Subject: Assembly press for headlamp housings

Hello,

We assemble car headlamps and need a floor-standing, single-station press that sets two fixing clips into a moulded housing. We do it with hand presses now, and clip depth wanders. We would take six stations a year, one for each new lamp.

The housing is polypropylene, about 620 x 270 mm and 1 kg, with a 90 mm bulb opening. It lies open side up. One clip goes in from above and needs 150 N; the other goes into an ear from below and needs 300 N. Later lamps may need 2,500 N at the tool. Depth should repeat within 0.2 mm, and the tool should touch the housing at no more than 50 mm/s. We need at least 330 mm of stroke to lift a housing out, and a machine cycle of 6 s or less.

Both tools must be exchangeable by one fitter in ten minutes. Allow 15 kg for the upper tool, which must not fall if the air fails.

The operator stands and loads from the front, with the housing's seat 850 to 1,050 mm above the floor. Hands must be protected to ISO 13855; we fence the sides and rear ourselves. The station must fit within 1,100 mm wide, 1,050 mm deep and 2,700 mm high, and weigh no more than 500 kg. The hall is dry and heated. We supply air at 0.5 MPa through a G3/8 connection. The control cabinet is ordered separately, stands beside the station and must unplug from it.

We aim at 40,000 euros a station without the cabinet. You build special machines in small numbers, so please plan nothing that needs a mould or a casting pattern, and remember that one fitter builds each station.

Regards,
Production engineering

---

**What the press has to push**

The two clips need little force. The housing must also be held down while they go in, and later lamps may ask for 2,500 N, so that figure sizes the frame and the drive. The stroke must be at least 330 mm; I take 370. A 6 s cycle with two such strokes calls for about 250 mm/s in the open and a slow last few millimetres.

An air cylinder is the cheap candidate. At 0.5 MPa an 80 mm bore gives π/4 × 80² × 0.5 = 2,513 N, which is enough with the slide's weight on top. But compressed air makes it hard to slow down just before the housing and to stop quickly for a hand. A ready-made electric press unit with force measurement would do all this, but it would take too much of the 40,000 euros. I choose a catalogue 25 x 5 ball screw with a 750 W servo motor and let solid stops set the slide's depth.

At 3,000 rpm the 5 mm lead gives 250 mm/s. With 87% efficiency each newton metre gives 2,000π × 0.87 / 5 = 1,093 N, so the rated 2.39 N m gives 2,600 N and the peak of 7.16 N m gives 7,800 N.

**Keeping the front open**

Four columns with the screw above the tool would load everything centrally. At 1,100 mm width there would be room for the housing between them, but four guides would have to be machined true to each other. A two-column portal behind the tool needs two rail seats, cut in one setting, and leaves the front free. I take the portal and pay with an overhang: the tool centre lies 380 mm in front of the screw, so 2,500 N makes 950 N m.

Two size 30 rails carry that moment. The blocks stand 222 mm apart in height, so each of the four sees 950 / 0.222 / 2 = 2.1 kN, a small part of this size's dynamic rating of about 38 kN. The columns are 152.4 x 76.2 x 4.76 mm steel tube with the deep side along the overhang. Each takes 475 N m, which is about 6 MPa. They lean 475,000 × 620 / (206,000 × 5.9 million) = 0.24 mrad, or 0.09 mm at the tool. Stiffness decides here, not strength.

The portal stands on a 900 x 860 mm steel table plate, 18.7 mm thick after grinding, over a welded frame of 60.3 mm square tube. The nest's seat comes to 930 mm above the floor.

**The screw and what holds the slide**

The screw stands between the columns. A matched pair of 7204 bearings in a boss in the portal's bridge holds its lower end. Pressing drives the screw up against the boss's shoulder and puts the length between bearing and nut in tension, so it can't buckle and the upper end can stay free. I estimate its whirling speed at 4,100 rpm, above the 3,000 it runs at.

The motor hangs beside the screw under the bridge and drives it 1:1 through a toothed belt. A broken belt must not drop the slide, so a 5 N m spring-applied brake sits on the screw itself. Slide and tool, about 63 kg by estimate, turn the screw with 63 × 9.81 × 0.005 / 2π × 0.87 = 0.43 N m. The motor has its own brake as well.

The slide plate (566 x 336 x 20 mm) and the platen (566 x 379 x 25 mm) are aluminium; in steel they would weigh about 45 kg more. The tool centre is 229 mm in front of the slide plate, so 2,500 N makes 573 N m at the joint. With only the platen's edge to lever on, its screws would carry 573 / 0.0125 = 46 kN. Two braces raise the lever to about 132 mm and bring that down to 4.3 kN across four M10.

**Depth, clips and housing**

At full depth two stop rods on the upper tool land on posts on the fixture. Steel shims under the landing pieces set the height. If one stop takes the drive's 7.8 kN and the 0.6 kN that slide and tool weigh, its contact ring of about 345 mm² sees 24 MPa.

A spigot of 89 mm enters the bulb opening, and a coned cap at the rear stops the housing from turning. The nest is acetal, which doesn't scratch the moulding. Two sprung heads hold the housing down with about 290 N each; under the left one a small cylinder raises an anvil. The punch for the upper clip is sprung too: it starts at 150 N and reaches 190 N when the stops meet, 2 mm after the clip is home. For the lower clip a 32 mm cylinder gives π/4 × 32² × 0.5 = 402 N from below, and a hollow foot on the upper tool backs the ear. Heads, punch and this cylinder together push up with about 1,170 N, well inside the motor's rating.

**Changing tools**

Screws up into the platen would be awkward with 15 kg in one's hands. The upper tool slides in on two lipped bars instead, and two 40 mm cylinders lift these and clamp it. Each pulls π/4 × (40² − 16²) × 0.5 = 528 N, against a tool weight of 147 N. If the air fails, check valves keep the tool clamped. Should they leak, the bars sink 5 mm and hang on capped guide pins, still carrying the tool. One stop pin stands further forward than the other, so a tool that is turned round stops short of its latch. The lower fixture slides in over two acetal skids and is located by a pin and an index plunger; two toggle clamps hold it.

**Hands**

A door would cost time in every cycle. I use a 14 mm light curtain and two start buttons 570 mm apart that must be held. With a stopping time of 80 ms, ISO 13855 asks for 2,000 × 0.08 = 160 mm. From the curtain to the front of the nearest stop rod there are 176.

The curtain's window ends 90 mm short of the table's side at either end, which is room enough for a hand. A fixed screen of 3 mm steel sheet, 88 mm wide, closes each gap from table to roof. Its inner edge is bent back past the beams, which also stiffens it. That leaves 900 - 2 × 88 = 724 mm for loading the 620 mm housing. The screens are painted matt black, since a shiny face so near could mirror a beam past a hand.

**Making six a year**

Frame and portal are sawn tube and laser-cut plate, welded. The portal is annealed, then its foot, rail seats and bearing bore are machined to one datum. Plates for slide and tools are milled from tooling plate; rods, posts and nest parts are turned from bar. Brackets and front screens are laser cut and bent. The two belt covers are printed in PA12, which needs no mould. The guard is sawn slotted profile. Rails, screw, bearings, motor, cylinders, valves and safety devices are bought.

Leads end in keyed plugs at a junction box on the portal's base, with three sockets for the cabinet. An energy chain feeds the slide.

One fitter can build the station with a hoist, which holds table plate, portal, screw and slide until they are fastened. The fitter sets the portal on the table plate with two pins and eight M12 screws, then fits rails and blocks. The screw is 586 mm long and the gap under the portal's head 538, so it goes into its boss aslant. Bearings, brake, slide, motor and junction box follow, then the tools from the bench and the guard. The belt is laid round the motor's pulley, under its hood, before the motor goes up; with the motor slid in 12 mm it then passes over the screw's pulley. A new belt therefore means taking the motor down, while the screw's brake holds the slide. One brake is too little over a fitter's hands, so a steel prop carries slide and tool during that job and while the first belt is fitted.

The prop is a length of M16 threaded rod in the table plate behind the fixture, put in before the portal. Parked, it ends 440 mm above the table, and the slide plate's lower edge comes down to 472. A driver from under the table takes it up to the slide wherever that stands, with about 200 turns to the top at 842 mm, and its tip enters a hole in the slide plate's edge. At that length it buckles at π² × 206,000 × 1,650 / 842² = 4,700 N; slide and tool weigh about 620. The drive could bend a prop that was left up. After a loss of power the slide therefore first creeps down with the motor held to 1 N m, which with the weight makes 1,093 + 620 = 1,713 N.

**Check against the request**

- Force 2,500 N: met, 2,600 N continuous at the screw; the weight of slide and tool adds about 600 N, more than belt and guides lose.
- Clips: met by calculation, 190 N above against 150, and 402 N below before seal friction against 300.
- Stroke: met, 370 mm.
- Cycle: to be tested; two strokes of 1.6 s, 0.4 s of slow pressing and 1.3 s for the fixture's cylinders make 4.9 s, or about 5.6 s with setter and anvil slowed as below.
- Depth within 0.2 mm and touch at 50 mm/s or less: to be tested. The slide's speed is a setting of the drive. Setter and anvil are planned at 100 mm/s and must be throttled to 50 on their way up. Both clips end on the housing itself, pushed by spring or air.
- Tool of 15 kg, safe without air: met. Change in ten minutes: to be tested; the mass of the lower fixture, which one fitter has to lift, must be worked out first.
- Seat height: met, 930 mm, between 850 and 1,050.
- Size: met, 983 x 929 x 2,400 mm over air set, button boxes and signal tower, within 1,100 x 1,050 x 2,700.
- Mass: met by estimate, 419 kg of the 500 allowed.
- ISO 13855: to be tested; there are 176 mm against 160 if the slide stops in 80 ms, and the margin is only 16 mm. Curtain, relay and brakes together may take 88 ms; if they need longer, the slide must run slower or the curtain move forward. Screens close both ends of the curtain.
- Air and cabinet connections: met, with a G3/8 inlet and plugs.
- Moulds and patterns: met, none needed.
- Price: not costed; parts and hours must be added up against the 40,000 euros before release. Welded stock, catalogue drive parts and solid stops serve it.

Some weak spots remain. There is no load cell, so the press can't record how hard a clip went in; whether you need that record is still to be asked. The right stop post stands on a 12 mm aluminium shelf and gives more than the left; how much has to be calculated, and the shelf made thicker if that uses up too much of the 0.2 mm. The tool latch's sensor can't tell home from the safety catch 125 mm out; there the tool blocks the curtain, which keeps the press from starting. And the curtain guards the front only, so the station must not run without your fence.

design.py (build123d, millimetres) builds the pieces and their assembly, and ends with product, the parts list, where each made piece names the folder of its shop programs. Its other words: bodies: what moves as one, the first standing still; joins: how the copies of a body hold; joints: a tree, each at 0 in the pose drawn; after: joints that move first; holds_by: the pair that keeps a setting, or hand, or load; stops: copies that meet at the end of a range; couples: gears, screws, belts and cables; springs: their two ends; cables: drawn only; order: each copy with the way it comes from, and how far; show: about six seconds of the product at work; comes_out: pulls right out; in_place: wound, tied or threaded where it sits; yearly: how many are made in a year; spec: the ratings, loads, sizes and flows of such a product; turn: leaves its place by turning; drives: what moves each axis; tools: tool points with their payload; unit: two parts of one bought reducer or screw. Part 1 of 4:

FILE: design.py
"""Single-station servo press that sets fixing clips into headlamp housings.

x runs across the machine, the operator stands at -y. A name that ends in _H is a height above the table top.
"""
import math
from functools import cache

from build123d import *


UP, DOWN, LEFT, RIGHT, FRONT, BACK = (0, 0, 1), (0, 0, -1), (-1, 0, 0), (1, 0, 0), (0, -1, 0), (0, 1, 0)
SIDES = (-1, 1)
ON = (Align.CENTER, Align.CENTER, Align.MIN)
UNDER = (Align.CENTER, Align.CENTER, Align.MAX)


def on(way, points):
    """Places at these points, on a face that looks that way."""
    return [Plane(origin=p, z_dir=way).location for p in points]


def sunk(places, depth):
    return [place * Pos(0, 0, -depth) for place in places]


def raised(points, z, about=(0, 0)):
    return [(about[0] + x, about[1] + y, z) for x, y in points]


def square(w, d):
    return [(i * w / 2, j * d / 2) for i in SIDES for j in SIDES]


def circle(d, angles):
    return [(d / 2 * math.cos(math.radians(a)), d / 2 * math.sin(math.radians(a))) for a in angles]


def mirrored(points):
    return [(side * x, y) for side in SIDES for x, y in points]


# ---------------------------------------------------------------- Standard sizes
PITCH = {4: 0.7, 5: 0.8, 6: 1, 8: 1.25, 10: 1.5, 12: 1.75, 16: 2}
CORE = {4: 3.3, 5: 4.2, 6: 5, 8: 6.8, 10: 8.5, 12: 10.2, 16: 14}
CLEARANCE = {4: 4.5, 5: 5.5, 6: 6.6, 8: 9, 10: 11, 12: 13.5}
COUNTERBORE = {4: 8, 5: 10, 6: 11, 8: 14, 10: 17.5}
SINK = {4: 4.5, 5: 5.5, 6: 6.5, 8: 8.5, 10: 11}
CAP_HEAD = {4: (7, 3), 5: (8.5, 4), 6: (10, 5), 8: (13, 6), 10: (16, 8), 12: (18, 10)}  # ISO 4762: head, key
LEAD_IN = 0.4
EDGE_BREAK = 0.5  # on laser-cut and sawn edges that a hand meets
REGISTER, REGISTER_PLAY = 2.5, 0.06  # depth of the bored H7 seats that locate rods and flanges; the play comes off the turned end
SHEET, GUSSET_T, HALF_INCH, FIVE_EIGHTHS, PLATE, INCH = 3.04, 4.76, 12.7, 15.88, 19.05, 25.4
BEND_R = 3
RIVET_NUT_D, RIVET_NUT_HEAD, GROMMET_LIP = 9, 1.5, 1.5  # blind rivet nuts M6, and grommets

# ---------------------------------------------------------------- Table
TUBE, TUBE_WALL, TUBE_R = 60.325, 3.175, 6
LEG_X, LEG_Y, LEG_L = 415, 395, 634
FOOT_D, FOOT_Z = 106, 56
FRAME_Z = FOOT_Z + PLATE + LEG_L
TABLE_T, LUG_T = 18.7, 18  # their tops are ground and faced from the inch plate
TABLE_Z = FRAME_Z + TABLE_T
TABLE_W, TABLE_D, NOTCH_W, NOTCH_D = 900, 860, 784, 56
STRETCHER_Z, TOP_RAIL_Z = 130, FRAME_Z - TUBE / 2
SIDE_RAIL_L, CROSS_RAIL_L = 2 * LEG_Y - TUBE, 2 * LEG_X - TUBE
BEARER_Y = (-152, 222)  # cross members under nest and portal
VENT_D = 6
FRAME_GUSSET = 60
LUG_X, LUG_W, LUG_L = 374, 40, 36
LUG_EDGE = LEG_X - TUBE / 2 - LUG_X
TABLE_SCREWS = mirrored([(LUG_X, -340 + 125 * k) for k in range(6)])
CABLE_WAY, CABLE_WAY_D = (85, 332), 28
SKID_X, SKID_L, SKID_T, SKID_H, SKID_SCREWS, SKID_SINK = 180, 80, 6.35, 18, (-25, 25), 11.2  # they carry the fixture over the light curtain
TABLE = Pos(0, 0, TABLE_Z)

# ---------------------------------------------------------------- Portal, measured from the middle between the columns
PORTAL_Y = 230
PORTAL = Pos(0, PORTAL_Y, TABLE_Z)
COLUMN_X, COLUMN_W, COLUMN_D, COLUMN_L, COLUMN_WALL, COLUMN_R = 218, 76.2, 152.4, 1223, 4.76, 10
COLUMN_INSIDE = COLUMN_X - COLUMN_W / 2
BASE_W, BASE_FRONT, BASE_BACK, BASE_T = 724, -92, 148, 18
BASE_SCREWS = mirrored([(COLUMN_X, -50), (COLUMN_X, 50), (110, -65), (170, 115)])
BASE_PINS = mirrored([(150, -65)])  # a round and a diamond pin
HEAD_W, HEAD_FRONT, HEAD_BACK = 530, -82, 94
HEAD_H = BASE_T + COLUMN_L
RIB_D, RIB_L = 70, 450
RIB_FREE_EDGE = [(RIB_D, 0), (RIB_D, 10), (6, RIB_L), (0, RIB_L)]  # the other two are welded
BRIDGE_H, BRIDGE_T = 700, 50.8
RAIL_L, RAIL_H, RAIL_PITCH = 960, 755, 80
RAIL_HOLES = [RAIL_PITCH * (k - 5.5) for k in range(12)]
RAIL_W, RAIL_T, RAIL_SINK = 28, 26, 12  # size 30 profile rail, ISO 12090
BLOCK_W, BLOCK_L, BLOCK_T, BLOCK_HOLES = 90, 90, 42, square(72, 52)
PAD_W, PAD_BAR, PAD_T = 50.8, 15.875, 12.7
RAIL_SEAT = -COLUMN_D / 2 - PAD_T

# ---------------------------------------------------------------- Press drive
STROKE, OVERRUN, LEAD = 370, 5, 5
MOTOR_RATED, MOTOR_PEAK, MOTOR_RPM, EFFICIENCY = 2.39, 7.16, 3000, 0.87
SCREW_D, JOURNAL_D, STUB_D = 25, 20, 17
BOSS_D, BOSS_L, BOSS_H, BOSS_BORE, BOSS_RECESS = 88, 60, 643, 38, (44, 14)  # the recess leaves the nut room to overrun
THRUST_D, THRUST_W, THRUST_H = 47, 14, 655  # two bearings 7204
SHOULDER_H = THRUST_H + 2 * THRUST_W
COVER_T, COVER_GAP, COVER_BORE = 12, 0.8, 38  # the gap is wider than rings, seat and spigot scatter (0.45), so the cover always clamps the rings
COVER_H = BOSS_H - COVER_GAP - COVER_T
COVER_SCREWS = circle(68, (0, 90, 180, 270))
BRAKE_D, BRAKE_T, BRAKE_KEY_L, BRAKE_SCREWS = 84, 20, 16, circle(72, (45, 135, 225, 315))  # 5 N m on the screw itself; slide and tool turn it with 0.4
BRAKE_H = COVER_H - BRAKE_T
BRAKE_KEY_H = BRAKE_H + BRAKE_T / 2
SPACER_D, SPACER_L, LOCKNUT_L = 28, 8, 12
# The screw's top is free: pressing pulls the screw, which would whirl at 4100 rpm. 25 mm of it are left over the nut when the buffer touches.
SCREW_END_H, SCREW_TOP_H, THREAD_H, THREAD_L = 574, 1160, 634, 15
NUT_D, NUT_L, NUT_FLANGE_D, NUT_FLANGE_T, NUT_FLATS = 40, 51, 62, 10, 48  # ball nut 25 x 5, DIN 69051
NUT_SCREWS = circle(51, (-45, 0, 45, 135, 180, 225))
PULLEY_D, PULLEY_TEETH, PULLEY_H, PULLEY_HUB, PULLEY_FACE, BELT_W = 46.6, 30, 571, 12, 17, 15  # HTD 5M
KEY_L, KEY_H = 25, 587.5
MOTOR_X, MOTOR_W, MOTOR_L, MOTOR_SPIGOT, MOTOR_SHAFT = -110, 80, 150, 70, 19  # 80 mm servo flange, holes on a 90 circle
MOTOR_SCREWS = circle(90, (45, 135, 225, 315))
HANGER_L, HANGER_DROP, HANGER_SCREWS = 80, 70, square(50, 112)
BELT_SLACK, BELT_TAKE_UP = 12, 2  # the motor slides in to pass the belt over the flanges, and two jack screws push it out; the screw's brake holds the slide meanwhile
MOTOR_PLATE_W, MOTOR_PLATE_D = 96, 134
TOE_X, TOE_W, JACK_L = MOTOR_PLATE_W / 2 + BELT_SLACK + 2, 12, 35
BELT_GUARD_D, BELT_GUARD_WALL, BELT_GUARD_TOP, BELT_GUARD_EAR, BELT_GUARD_Y = 66, 2, 38.5, 4, 41  # 7 round the flanges, for a belt 3.8 over its teeth
BELT_GUARD_SCREWS = [(0, side * BELT_GUARD_Y) for side in SIDES]
MOTOR_H = BRIDGE_H - BRIDGE_T - HANGER_DROP - HALF_INCH

# ---------------------------------------------------------------- Slide
SLIDE_W, SLIDE_L, SLIDE_T, SLIDE_H = 566, 336, 20, 1010
SLIDE_BACK = PORTAL_Y + RAIL_SEAT - BLOCK_T
PROP, PROP_L, PROP_H, PROP_TIP = (0, SLIDE_BACK - SLIDE_T / 2), 870, 430, (8, 10)  # parked under the slide plate's lowest place; it reaches the highest with its thread still through the table
BLOCK_SPAN = 222
BRACKET_W, BRACKET_L = 195, 218  # it reaches down behind the platen
BRACKET_T = 18  # its face against the slide plate is milled flat after welding
BRACKET_H = SLIDE_H + SLIDE_L / 2 - BRACKET_L / 2
BRACKET_SCREWS, BRACKET_DOWELS = mirrored([(75, z) for z in (-93, 7, 93)]), mirrored([(40, 93)])  # the left dowel enters a hole and the right one a slot
NUT_H, NUT_PLATE_NOSE, NUT_PLATE_TIP = 1120, 66, 100
NUT_RIB_X, NUT_RIB_L, NUT_RIB_ROOT, NUT_RIB_TIP = 48, 142, 50, 10  # with them the nut tilts 0.45 mrad at 2500 N
NUT_WAY_D, NUT_SEAT_D, NUT_SEAT = NUT_D + 1, 66, 0.5  # the nut finds its place on the screw before it is tightened
NUT_PLATE_H = NUT_H + NUT_SEAT
NUT_PLATE_ROOT = SLIDE_BACK + BRACKET_T - PORTAL_Y
UP_STOP_Y, UP_STOP_D, UP_BUFFER, UP_BUFFER_STUD, BUFFER, BUFFER_STUD = 52, INCH, 30, 16, 20, 10
DOWN_STOPS = circle(66, (60, 120, 240, 300))  # with no tool in, their buffers land on the bridge's boss 8 past the stroke, 11 before the nut would
UP_STOP_L = HEAD_H - OVERRUN - UP_BUFFER - NUT_PLATE_H
SLIDE_WAY, SLIDE_WAY_D, SLIDE_WAY_PITCH = (-118, 56), 24, 12
CHAIN_X, CHAIN_R, CHAIN_T, CHAIN_W, CHAIN_FIXED_H, CHAIN_MOVING_H = -156, 48, 15, 30, 850, 1000  # energy chain; lead and hose bend at 8 diameters
CHAIN_BACK, CHAIN_EAR, CHAIN_SCREW_Z, CHAIN_SCREWS = SLIDE_BACK + BRACKET_T, 4, 36, (-7, 7)

# ---------------------------------------------------------------- Platen and tool clamps, measured from the tool centre
TOOL_Y = -150
TOOL = Pos(0, TOOL_Y, TABLE_Z)
PLATEN_H, PLATEN_T, PLATEN_FRONT, PLATEN_CORNER = 997, 25, -146, 20
PLATEN_TOP = PLATEN_H + PLATEN_T
SLIDE_FACE, PLATEN_GROOVE, PLATEN_GROOVE_W = SLIDE_BACK - SLIDE_T - TOOL_Y, 4, PLATEN_T + 0.1
PLATEN_BACK = SLIDE_FACE + PLATEN_GROOVE
WINDOW, WINDOW_R = 142, 12
PLATEN_SCREW_X, PLATEN_DOWEL_X = (-140, -50, 50, 140), (-95, 95)  # the left dowel enters a hole and the right one a slot, so their pitch needn't be exact
DOWEL_D, DOWEL_L, DOWEL_SEATED, DOWEL_SLOT_L, DOWEL_SLOT_PLAY = 8, 24, 10, 10, 0.05
BRACKET_SLOT_DEPTH = DOWEL_L - DOWEL_SEATED + 1
BRACE_D, BRACE_L, BRACE_T, BRACE_LAND = 170, 155, 20, 20
BRACE_X = (SLIDE_W - BRACE_T) / 2
BRACE_BACK_SCREWS, BRACE_FOOT_SCREWS = (30, 120), (40, 125)
CLAMP_X, GUIDE_Y, CLAMP_STROKE = 240, 115, 5
CLAMP_CYLINDER_W, CLAMP_CYLINDER_L, CLAMP_FLANGE, CLAMP_SCREWS = 52, 60, 8, square(40, 62)  # compact cylinder, bore 40, front flange 54 x 72
ROD_THREAD = 13  # M8 in the rods of the compact cylinders
CLAMP_BAR_L, CLAMP_BAR_W, CLAMP_BAR_T, CLAMP_BAR_OUT, CLAMP_LIP_T, CLAMP_BAR_SINK = 280, 44.45, INCH, 17, 12, 11
GUIDE_D, GUIDE_SEAT, GUIDE_BUSH_L, GUIDE_CAP_D, GUIDE_CAP_T = 16, 24, 28, 34, 12
SETTING_HOLE = (210, -93)
LATCH_Y, LATCH_Z, LATCH_D, LATCH_LIFT, LATCH_CATCH = -60, 18, 5, 7, 125  # it drops in with the tool at home, and again where the tool blocks the light curtain but doesn't yet tip off the lips

# ---------------------------------------------------------------- Upper tool
TOOL_W, TOOL_D, TOOL_T = 452, 272, 16
TOOL_H = PLATEN_H - TOOL_T
CLAMP_BAR_H, CLAMP_WEB = TOOL_H - CLAMP_LIP_T, CLAMP_X - TOOL_W / 2 - 0.2
GUIDE_PIN_H = CLAMP_BAR_H + CLAMP_BAR_T - REGISTER
GUIDE_PIN_L = PLATEN_TOP + GUIDE_BUSH_L + CLAMP_STROKE - GUIDE_PIN_H
TOOL_STOP_X, TOOL_STOP_D, TOOL_KEY = 170, 10, 20  # the right pin stands further forward, in a slot: a tool that is turned round stops short and isn't latched
TOOL_STOPS = [(-TOOL_STOP_X, (TOOL_D + TOOL_STOP_D) / 2), (TOOL_STOP_X, (TOOL_D + TOOL_STOP_D) / 2 - TOOL_KEY)]
SUB_X, SUB_W, SUB_D, SUB_T, SUB_H = -38, 186, 230, 12, 802
ROD_D, ROD_SEAT = 22.225, 20
HANGER_RODS = [(SUB_X + x, y) for x, y in square(138, 190)]
STOP_D, STOP_SEAT, LEFT_STOP, RIGHT_STOP = 28.575, 26, (-167, 60), (167, -60)
LOW_HEAD, HIGH_HEAD, PUNCH = (-90, 66), (143, 50), (-100, -65)
BARREL_D, BARREL_L, BARREL_BORE, BARREL_SCREWS = 47.625, 66, 26, circle(37, (60, 180, 300))
HEAD_BUSH_L, SEAT_D, SEAT_T, SPIGOT_D, SPIGOT_L = 40, 42, 4, 31, 6
PRESS_ROD_D, PRESS_ROD_L = 19, 148
SPRING_D, SPRING_WIRE, SPRING_COILS, SPRING_FREE, SPRING_L = 40, 4, 8, 120, 90
PAD_D, PAD_NECK, PAD_L, PAD_FLOOR, PAD_BORE, PAD_SLOT = 58, 34, 74, 10, 25, (8, 18)
HEAD_L = BARREL_L + SEAT_T + SPRING_L + PAD_L
HEAD_TRAVEL, HEAD_PRESSED = 16, 12
HOLDER_D, HOLDER_L, HOLDER_FLANGE, HOLDER_SEAT, HOLDER_BORE, HOLDER_SCREWS = 25, 68, 44, 24, 18, circle(34, (90, 210, 330))
PUNCH_D, PUNCH_L, PUNCH_NOSE_D, PUNCH_NOSE_L, PUNCH_GRIP = 14, 146, 12, 28, 30
WASHER_T, PIN_WASHER_T = 2, 3
PUNCH_PRESSED = 2  # the clip is home 2 before the stops meet; the spring gives 150 N, and 190 N then
PUNCH_SPRING_D, PUNCH_SPRING_WIRE, PUNCH_SPRING_COILS, PUNCH_SPRING_FREE = 16.5, 2.5, 8, 46
PUNCH_SPRING_L = HOLDER_L + REGISTER - PUNCH_GRIP - PIN_WASHER_T
PUNCH_SLEEVE_D, PUNCH_SLEEVE_L = 10, 25  # it guides the spring; the screw's head on it stops the punch before the spring is solid
PUNCH_TRAVEL = PUNCH_SPRING_L - PUNCH_SLEEVE_L - 6
COUNTER_REACH, COUNTER_SHANK, COUNTER_HEAD, COUNTER_FOOT, COUNTER_HOLE, COUNTER_SCREWS = 33, 19, (40, 20), (10, 12), 9, (-13, 13)  # it backs the ear against the setter

# ---------------------------------------------------------------- Lower fixture
FIXTURE_W, FIXTURE_D, FIXTURE_T = 524, 424, 16
FIXTURE_PIN, PIN_HEAD_D, PIN_SHANK = (0, FIXTURE_D / 2 - 6), 12, 16  # the fixture slides back with its slot over this pin until the plunger drops in
FIXTURE_SLOT_RELIEF = 0.3  # the slot's end stays off the pin, so their pitch to the plunger needn't be exact
STRIP_W, STRIP_L, STRIP_Y, STRIP_SCREWS = 25, 290, 50, [(0, 70 * k - 105) for k in range(4)]
STRIP_X = (FIXTURE_W + STRIP_W) / 2 + 0.5
TOGGLE, TOGGLE_PIVOT, TOGGLE_SCREWS = (298, -144), 21, square(22, 44)
PLUNGER, PLUNGER_LIFT, PLUNGER_SCREWS = (0, -192), 12, mirrored([(20, 0)])
HANDLE, HANDLE_SPAN = (246, -40), 120
NEST, NEST_BASE_D, NEST_BASE_T, NEST_BAND_D, NEST_BAND, NEST_D = (-60, -18), 120, 22, 112, 20, 104
NEST_BASE_SEAT = 50
SEAT_H, NEST_SPIGOT_D, NEST_SPIGOT_L, NEST_SCREWS = 202, 89, 20, circle(70, (90, 210, 330))
NEST_HEAD_D, NEST_HEAD_T, NEST_PILOT_D, NEST_PILOT_L = 140, 20, 25, 5  # the head reaches under the punch
NEST_POST_D, NEST_POST_L, NEST_CAP_D, NEST_CAP_T, NEST_CAP_DISH, NEST_CAP_SINK = 38.1, 78, 64, 22, (40, 3), 12
NEST_CAP_HOLES = circle(47, range(0, 360, 45))
SHELF_H, SHELF_T, SHELF_SINK = 124, 12, 5
SHELF_OUTLINE = [(-38, -115), (205, -115), (205, -12), (30, -12), (8, -76), (-38, -76)]
SHELF_LEGS = [(30, -96), (178, -96), (72, -32), (190, -27)]
POST_FLANGE_D, POST_FLANGE_T, POST_SCREWS = 50, 14, circle(40, (45, 135, 225, 315))
LEFT_POST_L, RIGHT_POST_L, PILOT_COLLAR, PILOT_D, PILOT_L, PILOT_HOLE = 183, 198, 28, 14, 22, 15
SHIM_T, STUD_L, STUD_THREAD = 8, 20, 16  # pilots and pins seat on shims, which set their heights
LEFT_POST_H = FIXTURE_T + POST_FLANGE_T - REGISTER
RIGHT_POST_H = SHELF_H + POST_FLANGE_T - REGISTER
LONG_STOP_L = TOOL_H - STROKE - LEFT_POST_H - LEFT_POST_L - SHIM_T - PILOT_COLLAR
SHORT_STOP_L = TOOL_H - STROKE - RIGHT_POST_H - RIGHT_POST_L - SHIM_T - PILOT_COLLAR
SETTER, LIFT_W, LIFT_L, LIFT_STROKE, LIFT_NOSE, LIFT_SCREWS = (118, -55), 45, 118, 35, 7, square(34, 34)  # compact cylinder, bore 32
SETTER_STROKE = 30  # the rod ends on the ear, with 5 of the cylinder's stroke to spare
LIFT_PORTS, CLAMP_PORTS = (22, 100), (20, 48)
PIN_D, PIN_NOSE_D, PIN_NOSE_L = 19.05, 16, 30
REST, REST_L, SETTER_ROD_L = (-171, -21), 182, 145
SETTER_ROD_H = SHELF_H + LIFT_L + LIFT_NOSE + SHIM_T
ANVIL_D, ANVIL_SINK, ANVIL_H = 31.75, 12, FIXTURE_T + LIFT_L + LIFT_NOSE + LIFT_STROKE
SUPPORT_D, SUPPORT_SEAT, LOCATOR, LOCATOR_D, LOCATOR_L = 38.1, 36, (-125, 117), 25.4, 280
SUPPORT_CAP_D, SUPPORT_CAP_TIP, SUPPORT_CAP_LAND, SUPPORT_CAP_T, SUPPORT_CAP_SINK = 28, 13, 6, 19, 8  # its cone catches a workpiece that is laid in 8 aside
VALVES, VALVE_SCREWS = [(100, -99), (207, -99)], mirrored([(9, -26)])
PART_SENSORS, SENSOR_SCREWS = [(-14, -90), (42, -45)], mirrored([(14, 0)])
SOCKET, SOCKET_SCREWS, SOCKET_PORT = (-182, 183), mirrored([(36, 0)]), on(BACK, [(12, 18, 18)])

# ---------------------------------------------------------------- Workpiece, measured from the nest's seat with y along it
SHELL, RIM_W, RIM_T, WORK_TURN, BULB_D = 3, 12, 14, -45, 90
WORK_OUTLINE = [(-31, -139), (-8, -139), (52, -92), (87, -29), (100, 31), (108, 95), (144, 151), (170, 211), (188, 271), (184, 313),
                (132, 357), (99, 355), (32, 311), (-20, 265), (-67, 209), (-94, 151), (-117, 91), (-124, 33), (-92, -29), (-50, -89)]
RIM_LINE = [(-170, -33), (151, 198), (390, 323)]
BOWL_BACK = [(-140, 60), (-84, 112), (-26, 146), (4, 146), (44, 129), (62, 112), (88, 116), (130, 70)]
SUMP_Y, SUMP_Z, TOP_DECK_Y, TOP_DECK_Z, DECK_Z = -76, -27, 228, 208, 180
RIM_TABS, WALL_RIBS, VENT_EDGE = (0, 2, 7, 9, 11, 12, 13, 14, 15, 19), (7, 8, 9, 11), 13  # the outline's edges that carry the lens's catches, inner ribs and the vent
LOW_BOSS_Z = SUB_H - HEAD_L - STROKE + HEAD_PRESSED - SEAT_H
HIGH_BOSS_Z = TOOL_H - HEAD_L - STROKE + HEAD_PRESSED - SEAT_H
CLIP_Z = SUB_H - HOLDER_L + PUNCH_GRIP - PUNCH_L - STROKE + PUNCH_PRESSED - SEAT_H
SUPPORT_H = SEAT_H + DECK_Z - SHELL
EAR_Z = SETTER_ROD_H + SETTER_ROD_L + SETTER_STROKE - SEAT_H
COUNTER_L = TOOL_H - STROKE - SEAT_H - EAR_Z - SHELL

# ---------------------------------------------------------------- Guard
# An open frame that carries the lights and the curtain. The two-hand control guards the operator; the user fences the sides and the rear off from others.
PROFILE, SLOT, LIP, SLOT_DEPTH, PROFILE_R, PROFILE_VOID = 50, 10, 3, 16, 3, 7
SLOT_HALF = [(SLOT / 2, 25), (SLOT / 2, 25 - LIP), (13, 25 - LIP), (13, 15.5), (7, 25 - SLOT_DEPTH)]
VOID_AT = square(38, 38)
GUARD_X, REAR_POST_Y, FRONT_POST_Y = (TABLE_W - PROFILE) / 2, (TABLE_D - PROFILE) / 2, -145
POST_L, MID_RAIL_H, KEY_HOLE_D, END_THREAD = 1320, 685, 6.5, 22
ROOF_H = POST_L + PROFILE / 2
RAIL_LEVELS = (PROFILE / 2, MID_RAIL_H)
GUARD_SIDE_L, GUARD_SIDE_Y = REAR_POST_Y - FRONT_POST_Y - PROFILE, (REAR_POST_Y + FRONT_POST_Y) / 2
GUARD_CROSS_L = TABLE_W - 2 * PROFILE
ROOF_CROSS_Y = (REAR_POST_Y, FRONT_POST_Y, -REAR_POST_Y)
FLOOR_SCREWS = (-150, 150)
LAMP_L, LAMP_W, LAMP_T, LAMP_Y, LAMP_H, LAMP_HUB = 625, 82, 70, -217, 1316, (66, 2)
LAMP_BRACKET, LAMP_FOOT_HOLE, LAMP_PIVOT = (58, 45, 82), (35, 20), (28, 28)
TOWER_X, TOWER_D, TOWER_BASE, TOWER_TIER, TOWER_CAP, TOWER_WAY_D = -355, 70, 114, 58, 12, 14
TOWER_BRACKET, TOWER_SEAT, TOWER_SCREWS, TOWER_FIXING = (103, 45, 76), 63, circle(54, (-90, 0, 90)), 22
CURTAIN_L, CURTAIN_W, CURTAIN_T, CURTAIN_Y, CURTAIN_GRIP, CURTAIN_LEAD_X = 766, 35, 33, -400, 16, 335
CURTAIN_SCREWS = mirrored([(370, -LEG_Y - CURTAIN_Y)])
SCREEN_W, SCREEN_EDGE, SCREEN_EDGE_L, SCREEN_PITCH = 88, 45, 1230, ROOF_H + TABLE_T / 2  # they end 3 beside the curtain's window; the bent edge fits between its two bars

# ---------------------------------------------------------------- Controls
SWITCH_BRACKET, SWITCH_HOLES, SWITCH_OUT, SWITCH_FACE = (70, 38, 30), (35, 58), 22, -90
SWITCH_OVERRUN = 3  # both switches are overtravel limits, and trip before a buffer touches; the encoder knows the working positions
SWITCH_REACH = 6  # a switch trips when the slide plate's edge is still this far from its axis
SWITCH_LEVELS = (SLIDE_H + SLIDE_L / 2 + SWITCH_OVERRUN + SWITCH_REACH, SLIDE_H - SLIDE_L / 2 - STROKE - SWITCH_OVERRUN - SWITCH_REACH)
CHAIN_BRACKET, CHAIN_FACE = (70, 40, 30), CHAIN_BACK + CHAIN_W - PORTAL_Y
AIR_SET_Y, AIR_SET_SCREWS, AIR_SET_OUT = 100, (-40, 40), 68  # on the table's right side, out of the slide's reach
JUNCTION, JUNCTION_SIZE, JUNCTION_SCREWS = (-50, 102), (194, 70, 80), mirrored([(105, 0)])
JUNCTION_PORTS, POWER_PORT = [(-82 + 24 * i, 15 * j) for j in SIDES for i in range(6)], (72, 0)
PLUG_L, POWER_PLUG_L = 40, 55
VALVE_BLOCK, VALVE_BLOCK_SCREWS = (-262, 92), mirrored([(36, 0)])
CLAMP_VALVE = (-112, 160)
SPLITTER_X, SPLITTER_SCREWS = -250, mirrored([(36, 0)])
BUTTON_X, BUTTON_BOX, BUTTON_BOX_SCREWS, BUTTON_PITCH, BUTTON_WAY_Z = 235, (160, 54, 56), (-92, 92), 50, -12  # the start buttons stand 570 apart (ISO 13851)
EARTH, EARTH_LUG_L = (20, 20), 24


# ================================================================ Features
def drilled(places, d, depth):
    with Locations(*places):
        Cylinder(d / 2, depth, align=UNDER, mode=Mode.SUBTRACT)


def pointed(places, d, depth):
    """A blind hole that ends in the drill's point."""
    drilled(places, d, depth)
    with Locations(*sunk(places, depth)):
        Cone(0, d / 2, d / 2 / math.tan(math.radians(59)), align=UNDER, mode=Mode.SUBTRACT)


def mouth(places, d, size=LEAD_IN):
    with Locations(*places):
        Cone(d / 2 - size, d / 2 + size, 2 * size, align=UNDER, mode=Mode.SUBTRACT)


def counterbored(places, size, depth, sink=None):
    drilled(places, CLEARANCE[size], depth)
    drilled(places, COUNTERBORE[size], sink or SINK[size])


def tapped(places, size, depth):
    pointed(places, CORE[size], depth + 2 * PITCH[size])
    drilled(places, size, depth)
    mouth(places, size)


def sized_through(places, d, depth):
    """Tapped or reamed right through."""
    drilled(places, d, depth)
    mouth(places, d)


def reamed(places, d, depth):
    pointed(places, d - 0.2, depth + 0.6)
    drilled(places, d, depth)
    mouth(places, d)


def stepped(*steps, start=0):
    """Round steps (diameter, length), one on the other."""
    for d, length in steps:
        with Locations((0, 0, start)):
            Cylinder(d / 2, length, align=ON)
        start += length


def rims(part, *circles):
    """The round edges (diameter, height) about the axis."""
    return [e for e in part.edges().filter_by(GeomType.CIRCLE) for d, z in circles
            if abs(e.radius - d / 2) < 0.001 and (e.arc_center - Vector(0, 0, z)).length < 0.001]


def outlines(part, axis=Axis.Z):
    """The outer edges of a plate's two sides, or of a profile's two ends."""
    return [e for k in (0, -1) for e in part.faces().sort_by(axis)[k].outer_wire().edges()]


def spigot(seat):
    """The step (diameter, length) under a flange, which enters a bored seat and stays off its floor."""
    return seat - REGISTER_PLAY, REGISTER - 0.5


def registered(rod, d, length, lower=0, upper=0):
    """Bright bar. An end that stands on the floor of a bored seat (lower, upper: its diameter) is turned to fit it."""
    low, high = (seat - REGISTER_PLAY if seat else d for seat in (lower, upper))
    end = REGISTER + 0.5
    stepped((low, end), (d, length - 2 * end), (high, end))
    chamfer(rims(rod, (low, 0)), 0.5 if lower else 0.8)
    chamfer(rims(rod, (high, length)), 0.5 if upper else 0.8)


def open_slot(w, depth, lead):
    """A slot with a lead-in, in an edge that looks to +y. Its round end lies about the origin, depth behind the edge."""
    with BuildSketch(mode=Mode.PRIVATE) as slot:
        half = [(w / 2, 0), (w / 2, depth - lead), (w / 2 + lead + w, depth + w)]
        Polygon(*half, *[(-x, y) for x, y in half[::-1]], align=None)
        Circle(w / 2)
    return slot.sketch


def block(w, d, h, at=(0, 0, 0), mode=Mode.ADD):
    with Locations(at):
        Box(w, d, h, align=ON, mode=mode)


def top(z):
    return on(UP, [(0, 0, z)])


def bottom(z=0):
    return on(DOWN, [(0, 0, z)])


@cache
def tube_section(w, h, wall, r):
    with BuildSketch(mode=Mode.PRIVATE) as section:
        RectangleRounded(w, h, r)
        RectangleRounded(w - 2 * wall, h - 2 * wall, r - wall, mode=Mode.SUBTRACT)
    return section.sketch


def profile_outline():
    """Corners (x, y, radius) of the 50 x 50 slotted profile."""
    side = [(PROFILE / 2, PROFILE / 2, PROFILE_R), *((x, y, 0) for x, y in SLOT_HALF), *((-x, y, 0) for x, y in SLOT_HALF[::-1])]
    return [(c * x - s * y, s * x + c * y, r) for c, s in ((1, 0), (0, 1), (-1, 0), (0, -1)) for x, y, r in side]


@cache
def profile_section():
    with BuildSketch(mode=Mode.PRIVATE) as section:
        Polygon(*[p[:2] for p in profile_outline()], align=None)
        fillet([v for v in section.vertices() if abs(v.X) + abs(v.Y) > PROFILE - 1], PROFILE_R)
        Circle(CORE[8] / 2, mode=Mode.SUBTRACT)
        with Locations(*VOID_AT):
            Rectangle(PROFILE_VOID, PROFILE_VOID, mode=Mode.SUBTRACT)
    return section.sketch


def angle_section(a, b):
    """Bent sheet: leg a along x, leg b along z."""
    with BuildSketch(Plane.XZ, mode=Mode.PRIVATE) as section:
        Polygon((0, 0), (a, 0), (a, SHEET), (SHEET, SHEET), (SHEET, b), (0, b), align=None)
        fillet(section.vertices().sort_by_distance((SHEET, SHEET, 0))[0], BEND_R)
        fillet([v for v in section.vertices() if abs(v.X) + abs(v.Y) < 0.001], BEND_R + SHEET)
    return section.sketch


# ================================================================ Table
LEG_VENT, RAIL_VENT = on(BACK, [(0, TUBE / 2, LEG_L - TUBE / 2)]), bottom(-TUBE / 2)
AIR_SET_HOLES = on(RIGHT, [(TUBE / 2, AIR_SET_Y + y, 0) for y in AIR_SET_SCREWS])
BUTTON_BOX_HOLES = on(FRONT, [(side * BUTTON_X + x, -TUBE / 2, 0) for side in SIDES for x in BUTTON_BOX_SCREWS])
BUTTON_WAYS, GLAND_WAYS = (on(way, [(side * BUTTON_X, way[1] * TUBE / 2, BUTTON_WAY_Z) for side in SIDES]) for way in (BACK, FRONT))
SKID_HOLES = on(FRONT, [(side * SKID_X + x, NOTCH_D - TABLE_D / 2, -TABLE_T / 2) for side in SIDES for x in SKID_SCREWS])
CURTAIN_HOLES = on(UP, [(x, 0, TUBE / 2) for x, _ in CURTAIN_SCREWS])
CURTAIN_WAY, CURTAIN_WAY_D = on(UP, [(CURTAIN_LEAD_X, 0, TUBE / 2)]) + on(BACK, [(CURTAIN_LEAD_X, TUBE / 2, 0)]), 18  # for the light curtain's lead and plug


def make_leg():
    with BuildPart() as leg:
        extrude(tube_section(TUBE, TUBE, TUBE_WALL, TUBE_R), LEG_L)
        drilled(LEG_VENT, VENT_D, TUBE_WALL)
    return leg.part


def make_side_rail():
    with BuildPart() as rail:
        extrude(Plane.XZ * tube_section(TUBE, TUBE, TUBE_WALL, TUBE_R), SIDE_RAIL_L / 2, both=True)
        drilled(AIR_SET_HOLES, RIVET_NUT_D, TUBE_WALL)  # they vent the tube too
    return rail.part


def make_cross_rail():
    with BuildPart() as rail:
        extrude(Plane.YZ * tube_section(TUBE, TUBE, TUBE_WALL, TUBE_R), CROSS_RAIL_L / 2, both=True)
        drilled(RAIL_VENT, VENT_D, TUBE_WALL)
    return rail.part


def make_front_rail():
    with BuildPart() as rail:
        extrude(Plane.YZ * tube_section(TUBE, TUBE, TUBE_WALL, TUBE_R), CROSS_RAIL_L / 2, both=True)
        drilled(CURTAIN_HOLES + BUTTON_BOX_HOLES, RIVET_NUT_D, TUBE_WALL)
        drilled(CURTAIN_WAY + BUTTON_WAYS + GLAND_WAYS, CURTAIN_WAY_D, TUBE_WALL)
    return rail.part


def make_foot_plate():
    with BuildPart() as plate:
        with BuildSketch():
            RectangleRounded(TUBE, TUBE, TUBE_R)
        extrude(amount=PLATE)
        sized_through(bottom(), 16, PLATE)
    return plate.part


def make_frame_gusset():
    with BuildPart() as gusset:
        with BuildSketch():
            Polygon((0, 0), (FRAME_GUSSET, 0), (FRAME_GUSSET, 4), (4, FRAME_GUSSET), (0, FRAME_GUSSET), align=None)
        extrude(amount=GUSSET_T / 2, both=True)
    return gusset.part


def make_table_lug():
    with BuildPart() as lug:
        block(LUG_L, LUG_W, LUG_T, (LUG_EDGE - LUG_L / 2, 0, 0))
        sized_through(top(LUG_T), 10, LUG_T)
    return lug.part


def make_table_plate():
    tool, portal = (0, TOOL_Y), (0, PORTAL_Y)
    with BuildPart() as plate:
        with BuildSketch():
            RectangleRounded(TABLE_W, TABLE_D, 4)
            with Locations((0, -TABLE_D / 2)):
                RectangleRounded(NOTCH_W, 2 * NOTCH_D, 10, mode=Mode.SUBTRACT)
            with Locations(CABLE_WAY):
                Circle(CABLE_WAY_D / 2, mode=Mode.SUBTRACT)
        extrude(amount=-TABLE_T)
        chamfer(outlines(plate), EDGE_BREAK)
        counterbored(on(UP, raised(TABLE_SCREWS, 0)), 10, TABLE_T)
        drilled(on(UP, raised(BASE_SCREWS, 0, portal)), CLEARANCE[12], TABLE_T)
        sized_through(on(UP, raised(BASE_PINS, 0, portal) + raised([FIXTURE_PIN, PLUNGER], 0, tool)), 10, TABLE_T)  # 10 H7
        sized_through(on(UP, raised(mirrored([(GUARD_X, GUARD_SIDE_Y + y) for y in FLOOR_SCREWS]), 0)), 8, TABLE_T)
        tapped(SKID_HOLES, 5, 12)
        tapped(on(FRONT, [(side * GUARD_X, -TABLE_D / 2, -TABLE_T / 2) for side in SIDES]), 8, 14)  # for the front screens
        sized_through(on(UP, [(*PROP, 0)]), 16, TABLE_T)
        for side in SIDES:
            sized_through(on(UP, raised(STRIP_SCREWS, 0, (side * STRIP_X, TOOL_Y + STRIP_Y))), 6, TABLE_T)
            tapped(on(UP, raised(TOGGLE_SCREWS, 0, (side * TOGGLE[0], TOOL_Y + TOGGLE[1]))), 5, 11)
        tapped(on(UP, raised(VALVE_BLOCK_SCREWS, 0, VALVE_BLOCK)), 5, 11)
    return plate.part


SKID_SINKS = on(FRONT, [(x, -SKID_T, -TABLE_T / 2) for x in SKID_SCREWS])


def make_skid():
    # It stands on the front rail, against the edge of the table's notch, and is higher than the light curtain
    with BuildPart() as skid:
        with BuildSketch(Plane.XZ) as face:
            with Locations((0, (SKID_H - TABLE_T) / 2)):
                Rectangle(SKID_L, SKID_H + TABLE_T)
            fillet(face.vertices().group_by(Axis.Y)[-1], 6)
        extrude(amount=SKID_T)
        drilled(SKID_SINKS, CLEARANCE[5], SKID_T)
        with Locations(*SKID_SINKS):
            Cone(0, SKID_SINK / 2, SKID_SINK / 2, align=UNDER, mode=Mode.SUBTRACT)
    return skid.part


def make_foot():
    with BuildPart() as foot:
        stepped((FOOT_D, 30))
        with Locations((0, 0, 30)):
            Cone(FOOT_D / 2, 34, 8, align=ON)
        with BuildSketch(Plane.XY.offset(38)):
            RegularPolygon(12, 6, major_radius=False)
        extrude(amount=7)
        stepped((56, 3), (16, 69), start=38)
        chamfer(rims(foot, (FOOT_D, 0), (16, 110)), 1.5)
    return foot.part


def make_slide_prop():
    """Threaded rod. A driver in its lower end runs it up, until its tip enters the slide plate's lower edge."""
    with BuildPart() as prop:
        stepped((16, PROP_L), PROP_TIP)
        chamfer(rims(prop, (16, 0), (PROP_TIP[0], PROP_L + PROP_TIP[1])), 1)
        extrude(key_socket(8, 8, 8), 8, mode=Mode.SUBTRACT)
    return prop.part


# ================================================================ Portal
def make_portal_base():
    with BuildPart() as base:
        with BuildSketch():
            with Locations((0, (BASE_FRONT + BASE_BACK) / 2)):
                RectangleRounded(BASE_W, BASE_BACK - BASE_FRONT, 4)
            with Locations((CABLE_WAY[0], CABLE_WAY[1] - PORTAL_Y)):
                Circle(CABLE_WAY_D / 2, mode=Mode.SUBTRACT)
        extrude(amount=BASE_T)
        chamfer(outlines(base), EDGE_BREAK)
        sized_through(on(DOWN, raised(BASE_SCREWS, 0)), 12, BASE_T)
        reamed(on(DOWN, raised(BASE_PINS, 0)), PIN_HEAD_D, 9)  # H7
        tapped(on(UP, raised(JUNCTION_SCREWS, BASE_T, JUNCTION)), 5, 11)
        tapped(on(UP, raised([EARTH], BASE_T)), 6, 12)  # kept free of paint
    return base.part


RUN_OUT_HOLES = on(FRONT, [(0, -COLUMN_D / 2, RAIL_H - BASE_T + z) for z in RAIL_HOLES])  # room for the tap behind the rail pad
# The columns breathe through the bridge while the portal is welded and annealed
LEFT_COLUMN_VENT, RIGHT_COLUMN_VENT = (on(way, [(way[0] * COLUMN_W / 2, 0, BRIDGE_H - BRIDGE_T / 2 - BASE_T)]) for way in (RIGHT, LEFT))


def make_right_column():
    with BuildPart() as column:
        extrude(tube_section(COLUMN_W, COLUMN_D, COLUMN_WALL, COLUMN_R), COLUMN_L)
        drilled(RUN_OUT_HOLES, CLEARANCE[8], COLUMN_WALL)
        drilled(RIGHT_COLUMN_VENT, VENT_D, COLUMN_WALL)
    return column.part


# (y, height) of the M5 holes in the left column's inner face
COLUMN_BRACKETS = [(SWITCH_FACE, h) for h in SWITCH_LEVELS] + [(CHAIN_FACE, CHAIN_FIXED_H + CHAIN_SCREW_Z)]
COLUMN_SCREWS = [(face + y, h) for face, h in COLUMN_BRACKETS for y in SWITCH_HOLES]
COLUMN_HOLES = on(RIGHT, [(COLUMN_W / 2, y, h - BASE_T) for y, h in COLUMN_SCREWS])
BRIDGE_VENTS = on(DOWN, raised(mirrored([(COLUMN_INSIDE - 20, 0)]), -BRIDGE_T / 2))


def make_left_column():
    with BuildPart() as column:
        extrude(tube_section(COLUMN_W, COLUMN_D, COLUMN_WALL, COLUMN_R), COLUMN_L)
        drilled(RUN_OUT_HOLES, CLEARANCE[8], COLUMN_WALL)
        drilled(LEFT_COLUMN_VENT, VENT_D, COLUMN_WALL)
        drilled(COLUMN_HOLES, 5, COLUMN_WALL)
    return column.part


def make_portal_head():
    with BuildPart() as head:
        with BuildSketch():
            with Locations((0, (HEAD_FRONT + HEAD_BACK) / 2)):
                RectangleRounded(HEAD_W, HEAD_BACK - HEAD_FRONT, 4)
        extrude(amount=PLATE)
        chamfer(outlines(head), EDGE_BREAK)
    return head.part


def make_column_rib():
    with BuildPart() as rib:
        with BuildSketch():
            Polygon((0, 0), *RIB_FREE_EDGE, align=None)
        extrude(amount=HALF_INCH / 2, both=True)
        chamfer([e for e in outlines(rib) if e.center().X > 0 and e.center().Y > 0], EDGE_BREAK)
    return rib.part


def make_bridge():
    with BuildPart() as bridge:
        extrude(Plane.YZ * tube_section(COLUMN_D, BRIDGE_T, COLUMN_WALL, COLUMN_R), COLUMN_INSIDE, both=True)
        drilled(top(BRIDGE_T / 2), BOSS_D + 0.2, BRIDGE_T)
        drilled(BRIDGE_VENTS, VENT_D, COLUMN_WALL)
    return bridge.part


def make_bridge_boss():
    seat = SHOULDER_H - BOSS_H
    with BuildPart() as boss:
        stepped((BOSS_D, BOSS_L))
        drilled(top(BOSS_L), BOSS_BORE, BOSS_L)
        drilled(bottom(), THRUST_D, seat)  # H7 for the 7204 bearings
        drilled(top(BOSS_L), *BOSS_RECESS)
        chamfer(rims(boss, (BOSS_D, 0), (BOSS_D, BOSS_L), (BOSS_RECESS[0], BOSS_L), (THRUST_D, 0)), 1)
        tapped(on(DOWN, raised(COVER_SCREWS, 0)), 6, 16)
    return boss.part


def make_motor_hanger():
    """Its toe reaches down beside the motor plate, and takes a jack screw."""
    end = TOE_X + TOE_W
    with BuildPart() as hanger:
        with BuildSketch(Plane.XZ):
            Polygon((-HANGER_L / 2, 0), (TOE_X, 0), (TOE_X, -HALF_INCH), (end, -HALF_INCH), (end, HANGER_DROP), (-HANGER_L / 2, HANGER_DROP), align=None)
        extrude(amount=FIVE_EIGHTHS / 2, both=True)
        tapped(on(DOWN, [(x, 0, 0) for x, y in HANGER_SCREWS if y > 0]), 8, 16)
        sized_through(on(RIGHT, [(end, 0, -HALF_INCH / 2)]), 6, TOE_W)
    return hanger.part


def make_rail_pad():
    """The rail lies against the shoulder at +x; both seats are milled parallel to the bore of the bridge's boss."""
    with BuildPart() as pad:
        block(PAD_W, RAIL_L, PAD_BAR)
        block(PAD_W, RAIL_L, PAD_BAR, ((RAIL_W - PAD_W) / 2, 0, PAD_T), Mode.SUBTRACT)
        sized_through(on(UP, [(0, y, PAD_T) for y in RAIL_HOLES]), 8, PAD_T)
    return pad.part


def rail_section(play=0.0):
    half = [(14, 0), (14, 8), (11, 11), (11, 16), (14, 19), (14, 23.5), (11.5, RAIL_T)]
    with BuildSketch(Plane.XZ, mode=Mode.PRIVATE) as section:
        Polygon(*half, *[(-x, z) for x, z in half[::-1]], align=None)
        if play:
            offset(amount=play, kind=Kind.INTERSECTION)
    return section.sketch


def make_profile_rail():
    with BuildPart() as rail:
        extrude(rail_section(), RAIL_L / 2, both=True)
        counterbored(on(UP, [(0, y, RAIL_T) for y in RAIL_HOLES]), 8, RAIL_T, RAIL_SINK)
    return rail.part


def make_rail_block():
    with BuildPart() as carriage:
        block(60, BLOCK_L, BLOCK_T - 7, (0, 0, 6))
        block(BLOCK_W, 70, 16, (0, 0, BLOCK_T - 16))
        extrude(rail_section(0.03), BLOCK_L, both=True, mode=Mode.SUBTRACT)
        drilled(on(UP, raised(BLOCK_HOLES, BLOCK_T)), 10, BLOCK_T)
    return carriage.part


def make_block_seal():
    """Two end wipers, and the side seals between them."""
    length = BLOCK_L + 8
    with BuildPart() as seal:
        block(59, length, BLOCK_T - 6.5, (0, 0, 4.5))
        block(60, BLOCK_L, BLOCK_T, (0, 0, 6), Mode.SUBTRACT)
        extrude(rail_section(0.03), length, both=True, mode=Mode.SUBTRACT)
        drilled(on(BACK, [(0, length / 2, 33)]), 6, length)  # grease ports
    return seal.part


# ================================================================ Press drive
def keyway(d, w, z, length, depth):
    with BuildSketch(Plane.YZ.offset(d / 2 - depth), mode=Mode.PRIVATE) as slot:
        with Locations((0, z)):
            SlotOverall(length, w, rotation=90)
    return slot.sketch


def make_ball_screw():
    length = SCREW_TOP_H - SCREW_END_H
    with BuildPart() as screw:
        stepped((STUB_D, THREAD_H - SCREW_END_H), (JOURNAL_D, SHOULDER_H - THREAD_H), (SCREW_D, SCREW_TOP_H - SHOULDER_H))
        chamfer(rims(screw, (STUB_D, 0), (JOURNAL_D, THREAD_H - SCREW_END_H), (SCREW_D, length)), 0.8)
        extrude(keyway(STUB_D, 5, KEY_H - SCREW_END_H, KEY_L, 3), 5, mode=Mode.SUBTRACT)  # DIN 6885
        extrude(keyway(STUB_D, 5, BRAKE_KEY_H - SCREW_END_H, BRAKE_KEY_L, 3), 5, mode=Mode.SUBTRACT)
    return screw.part


def make_ball_nut():
    with BuildPart() as nut:
        with BuildSketch():
            Circle(NUT_FLANGE_D / 2)
            Rectangle(NUT_FLANGE_D + 2, NUT_FLATS, mode=Mode.INTERSECT)
        extrude(amount=NUT_FLANGE_T)
        stepped((NUT_D - 0.04, NUT_L - NUT_FLANGE_T), start=NUT_FLANGE_T - NUT_L)
        chamfer(rims(nut, (NUT_D - 0.04, NUT_FLANGE_T - NUT_L)), 1)
        drilled(top(NUT_FLANGE_T), SCREW_D + 0.06, NUT_L)
        drilled(on(UP, raised(NUT_SCREWS, NUT_FLANGE_T)), CLEARANCE[6], NUT_FLANGE_T)
    return nut.part


@cache
def make_ring(bore, d, length, edge=0.0):
    with BuildPart() as ring:
        stepped((d, length))
        drilled(top(length), bore, length)
        if edge:
            chamfer(rims(ring, (d, 0), (d, length)), edge)
    return ring.part


def make_bearing_spacer():
    with BuildPart() as spacer:
        stepped((SPACER_D, SPACER_L))
        drilled(top(SPACER_L), JOURNAL_D + 0.1, SPACER_L)
        chamfer(spacer.edges().filter_by(GeomType.CIRCLE), 0.5)
    return spacer.part


def make_bearing_cover():
    """It clamps the bearings' outer rings; its bore centres the brake."""
    length, nose = THRUST_H - COVER_H, THRUST_D - REGISTER_PLAY
    with BuildPart() as cover:
        stepped((BOSS_D, COVER_T), (nose, length - COVER_T))
        drilled(top(length), COVER_BORE, length)
        chamfer(rims(cover, (BOSS_D, 0), (BOSS_D, COVER_T), (nose, length), (COVER_BORE, 0)), 0.5)
        counterbored(on(DOWN, raised(COVER_SCREWS, 0)), 6, COVER_T)
        sized_through(on(DOWN, raised(BRAKE_SCREWS, 0)), 4, COVER_T)
    return cover.part

def make_screw_brake():
    pilot = COVER_BORE - REGISTER_PLAY
    with BuildPart() as brake:
        stepped((BRAKE_D, BRAKE_T), (pilot, 3))
        chamfer(rims(brake, (BRAKE_D, 0), (pilot, BRAKE_T + 3)), 0.5)
        block(14, 10, 12, (0, BRAKE_D / 2, BRAKE_T / 2 - 6))  # gland
        drilled(top(BRAKE_T + 3), 27, BRAKE_T + 3)
        drilled(top(17.05), 60, 4.1)
        counterbored(on(DOWN, raised(BRAKE_SCREWS, 0)), 4, BRAKE_T)
    return brake.part


def make_brake_disc():
    with BuildPart() as disc:
        stepped((26, 12), (58, 4), (26, 2), start=1)
        drilled(top(BRAKE_T), STUB_D + 0.02, BRAKE_T)
        block(5.4, 5.02, BRAKE_T, (STUB_D / 2 - 0.4, 0, 0), Mode.SUBTRACT)
    return disc.part


def make_locknut():
    with BuildPart() as nut:
        stepped((35, LOCKNUT_L))
        chamfer(rims(nut, (35, 0), (35, LOCKNUT_L)), 1)
        drilled(top(LOCKNUT_L), JOURNAL_D, LOCKNUT_L)
        with PolarLocations(17.5, 4):
            Box(4, 4, LOCKNUT_L, align=ON, mode=Mode.SUBTRACT)
    return nut.part


def make_pulley(bore, key):
    length = PULLEY_HUB + PULLEY_FACE + 3
    with BuildPart() as pulley:
        with BuildSketch(Plane.XY.offset(PULLEY_HUB + 1.5)):
            Circle(PULLEY_D / 2)
            with PolarLocations(PULLEY_D / 2 - 0.6, PULLEY_TEETH):
                Circle(1.55, mode=Mode.SUBTRACT)
        extrude(amount=PULLEY_FACE)
        stepped((38, PULLEY_HUB), (52, 1.5))
        stepped((52, 1.5), start=length - 1.5)
        drilled(top(length), bore + 0.02, length)
        block(key + 0.4, key + 0.02, length, (bore / 2 - 0.4, 0, 0), Mode.SUBTRACT)
        drilled(on(RIGHT, [(19, 0, PULLEY_HUB / 2 + 1)]), 5, 19 - bore / 2)
    return pulley.part


def make_belt():
    # Its teeth, 2 high, lie in the pulleys' grooves and are left out
    with BuildPart() as belt:
        with BuildSketch():
            SlotCenterToCenter(-MOTOR_X, PULLEY_D + 3.6)
            SlotCenterToCenter(-MOTOR_X, PULLEY_D, mode=Mode.SUBTRACT)
        extrude(amount=BELT_W / 2, both=True)
    return belt.part


def make_key(w, length=KEY_L):
    with BuildPart() as key:
        extrude(keyway(0, w, 0, length, 0), w)
    return key.part


MOTOR_POWER, MOTOR_ENCODER = (0, MOTOR_W / 2 + 16, -70), (MOTOR_W / 2 + 4, 0, -MOTOR_L - 22)


def make_servo_motor():
    with BuildPart() as motor:
        with BuildSketch():
            RectangleRounded(MOTOR_W, MOTOR_W, 6)
        extrude(amount=-10)
        with BuildSketch() as barrel:
            Rectangle(MOTOR_W, MOTOR_W)
            chamfer(barrel.vertices(), 25)
        extrude(amount=-MOTOR_L)
        stepped((MOTOR_SPIGOT - 0.03, 3))
        stepped((66, 25), start=-MOTOR_L - 25)
        block(32, 34, 40, MOTOR_POWER)
        block(28, 22, 22, MOTOR_ENCODER)
        drilled(on(DOWN, [MOTOR_POWER]), 23, 10)
        drilled(on(DOWN, [MOTOR_ENCODER]), 12, 10)
        drilled(on(UP, raised(MOTOR_SCREWS, 0)), CLEARANCE[6], 10)
        drilled(top(3), MOTOR_SHAFT + 0.06, 123)
        with Locations((0, 0, -105)):
            Cylinder(22.05, 85.1, align=ON, mode=Mode.SUBTRACT)
    return motor.part


def make_servo_rotor():
    with BuildPart() as rotor:
        stepped((MOTOR_SHAFT, 14.05), (44, 85), (MOTOR_SHAFT, 54.95), start=-119)
        chamfer(rims(rotor, (MOTOR_SHAFT, 35)), 0.8)
        extrude(keyway(MOTOR_SHAFT, 6, KEY_H - MOTOR_H, KEY_L, 3.5), 6, mode=Mode.SUBTRACT)
    return rotor.part


PULLEY_COVER_HOLES = on(RIGHT, [(MOTOR_PLATE_W / 2, side * BELT_GUARD_Y, HALF_INCH / 2) for side in SIDES])


def make_motor_plate():
    with BuildPart() as plate:
        with BuildSketch():
            RectangleRounded(MOTOR_PLATE_W, MOTOR_PLATE_D, 6)
            Circle(MOTOR_SPIGOT / 2, mode=Mode.SUBTRACT)
            with Locations(*[(x + (BELT_TAKE_UP - BELT_SLACK) / 2, y) for x, y in HANGER_SCREWS]):
                SlotCenterToCenter(BELT_TAKE_UP + BELT_SLACK, CLEARANCE[8], mode=Mode.SUBTRACT)
        extrude(amount=HALF_INCH)
        sized_through(on(DOWN, raised(MOTOR_SCREWS, 0)), 6, HALF_INCH)
        sized_through(on(DOWN, raised(BELT_GUARD_SCREWS, 0)), 4, HALF_INCH)
        tapped(PULLEY_COVER_HOLES, 4, 10)
    return plate.part


def belt_run(grow):
    with BuildSketch(mode=Mode.PRIVATE) as plan:
        SlotCenterPoint((-MOTOR_X / 2, 0), (0, 0), BELT_GUARD_D + 2 * grow)
    return plan.sketch


def make_belt_guard():
    """A hood over the motor's pulley. Its roof reaches on under the brake, and leaves the screw's pulley free for the belt to be put on."""
    roof = BELT_GUARD_TOP + BELT_GUARD_WALL
    with BuildPart() as guard:
        extrude(Pos(0, 0, HALF_INCH) * belt_run(BELT_GUARD_WALL), roof - HALF_INCH)
        block(16, 2 * BELT_GUARD_Y + 12, BELT_GUARD_EAR, (0, 0, HALF_INCH))
        extrude(belt_run(0), BELT_GUARD_TOP, mode=Mode.SUBTRACT)
        block(-2 * MOTOR_X, MOTOR_PLATE_D, BELT_GUARD_TOP, (MOTOR_PLATE_W / 2 - MOTOR_X, 0, 0), Mode.SUBTRACT)
        block(-MOTOR_X, MOTOR_PLATE_D, roof, (-1.5 * MOTOR_X - 2 * BELT_SLACK, 0, 0), Mode.SUBTRACT)
        drilled(on(UP, [(-MOTOR_X, 0, roof)]), BRAKE_D - 4, BELT_GUARD_WALL)
        drilled(on(UP, raised(BELT_GUARD_SCREWS, HALF_INCH + BELT_GUARD_EAR)), CLEARANCE[4], BELT_GUARD_EAR)
    return guard.part


def make_pulley_cover():
    """A trough under the screw's pulley. It goes on last, and comes off to look at the belt and try its tension."""
    edge, height = MOTOR_PLATE_W / 2, BELT_GUARD_TOP - 0.5
    with BuildPart() as cover:
        extrude(belt_run(BELT_GUARD_WALL), height)
        extrude(Pos(0, 0, BELT_GUARD_WALL) * belt_run(0), height, mode=Mode.SUBTRACT)
        block(2 * MOTOR_PLATE_W, MOTOR_PLATE_D, height, (edge - MOTOR_PLATE_W, 0, 0), Mode.SUBTRACT)
        block(BELT_GUARD_EAR, 2 * BELT_GUARD_Y + 12, HALF_INCH, (edge + BELT_GUARD_EAR / 2, 0, 0))
        drilled(sunk(PULLEY_COVER_HOLES, -BELT_GUARD_EAR), CLEARANCE[4], BELT_GUARD_EAR)
    return cover.part


# ================================================================ Slide
def slide_places(points, y, way):
    """On the slide plate, whose origin is the middle of its back."""
    return on(way, [(x, y, z) for x, z in points])


PLATEN_LEVEL = PLATEN_H + PLATEN_T / 2 - SLIDE_H
BLOCK_SCREWS = slide_places([(i + x, j + z) for i, j in square(2 * COLUMN_X, BLOCK_SPAN) for x, z in BLOCK_HOLES], -SLIDE_T, FRONT)
NUT_BRACKET_SCREWS = slide_places([(x, BRACKET_H - SLIDE_H + z) for x, z in BRACKET_SCREWS], -SLIDE_T, FRONT)
NUT_BRACKET_DOWELS = slide_places([(x, BRACKET_H - SLIDE_H + z) for x, z in BRACKET_DOWELS], 0, BACK)
PLATEN_SCREWS = slide_places([(x, PLATEN_LEVEL) for x in PLATEN_SCREW_X], 0, BACK)
PLATEN_DOWELS = slide_places([(x, PLATEN_LEVEL) for x in PLATEN_DOWEL_X], PLATEN_GROOVE - SLIDE_T, FRONT)
BRACE_SCREWS = slide_places(mirrored([(BRACE_X, PLATEN_TOP - SLIDE_H + z) for z in BRACE_BACK_SCREWS]), 0, BACK)
BRACE_FEET = on(DOWN, raised(mirrored([(BRACE_X, SLIDE_FACE - y) for y in BRACE_FOOT_SCREWS]), 0))
GUIDES = square(2 * CLAMP_X, 2 * GUIDE_Y)
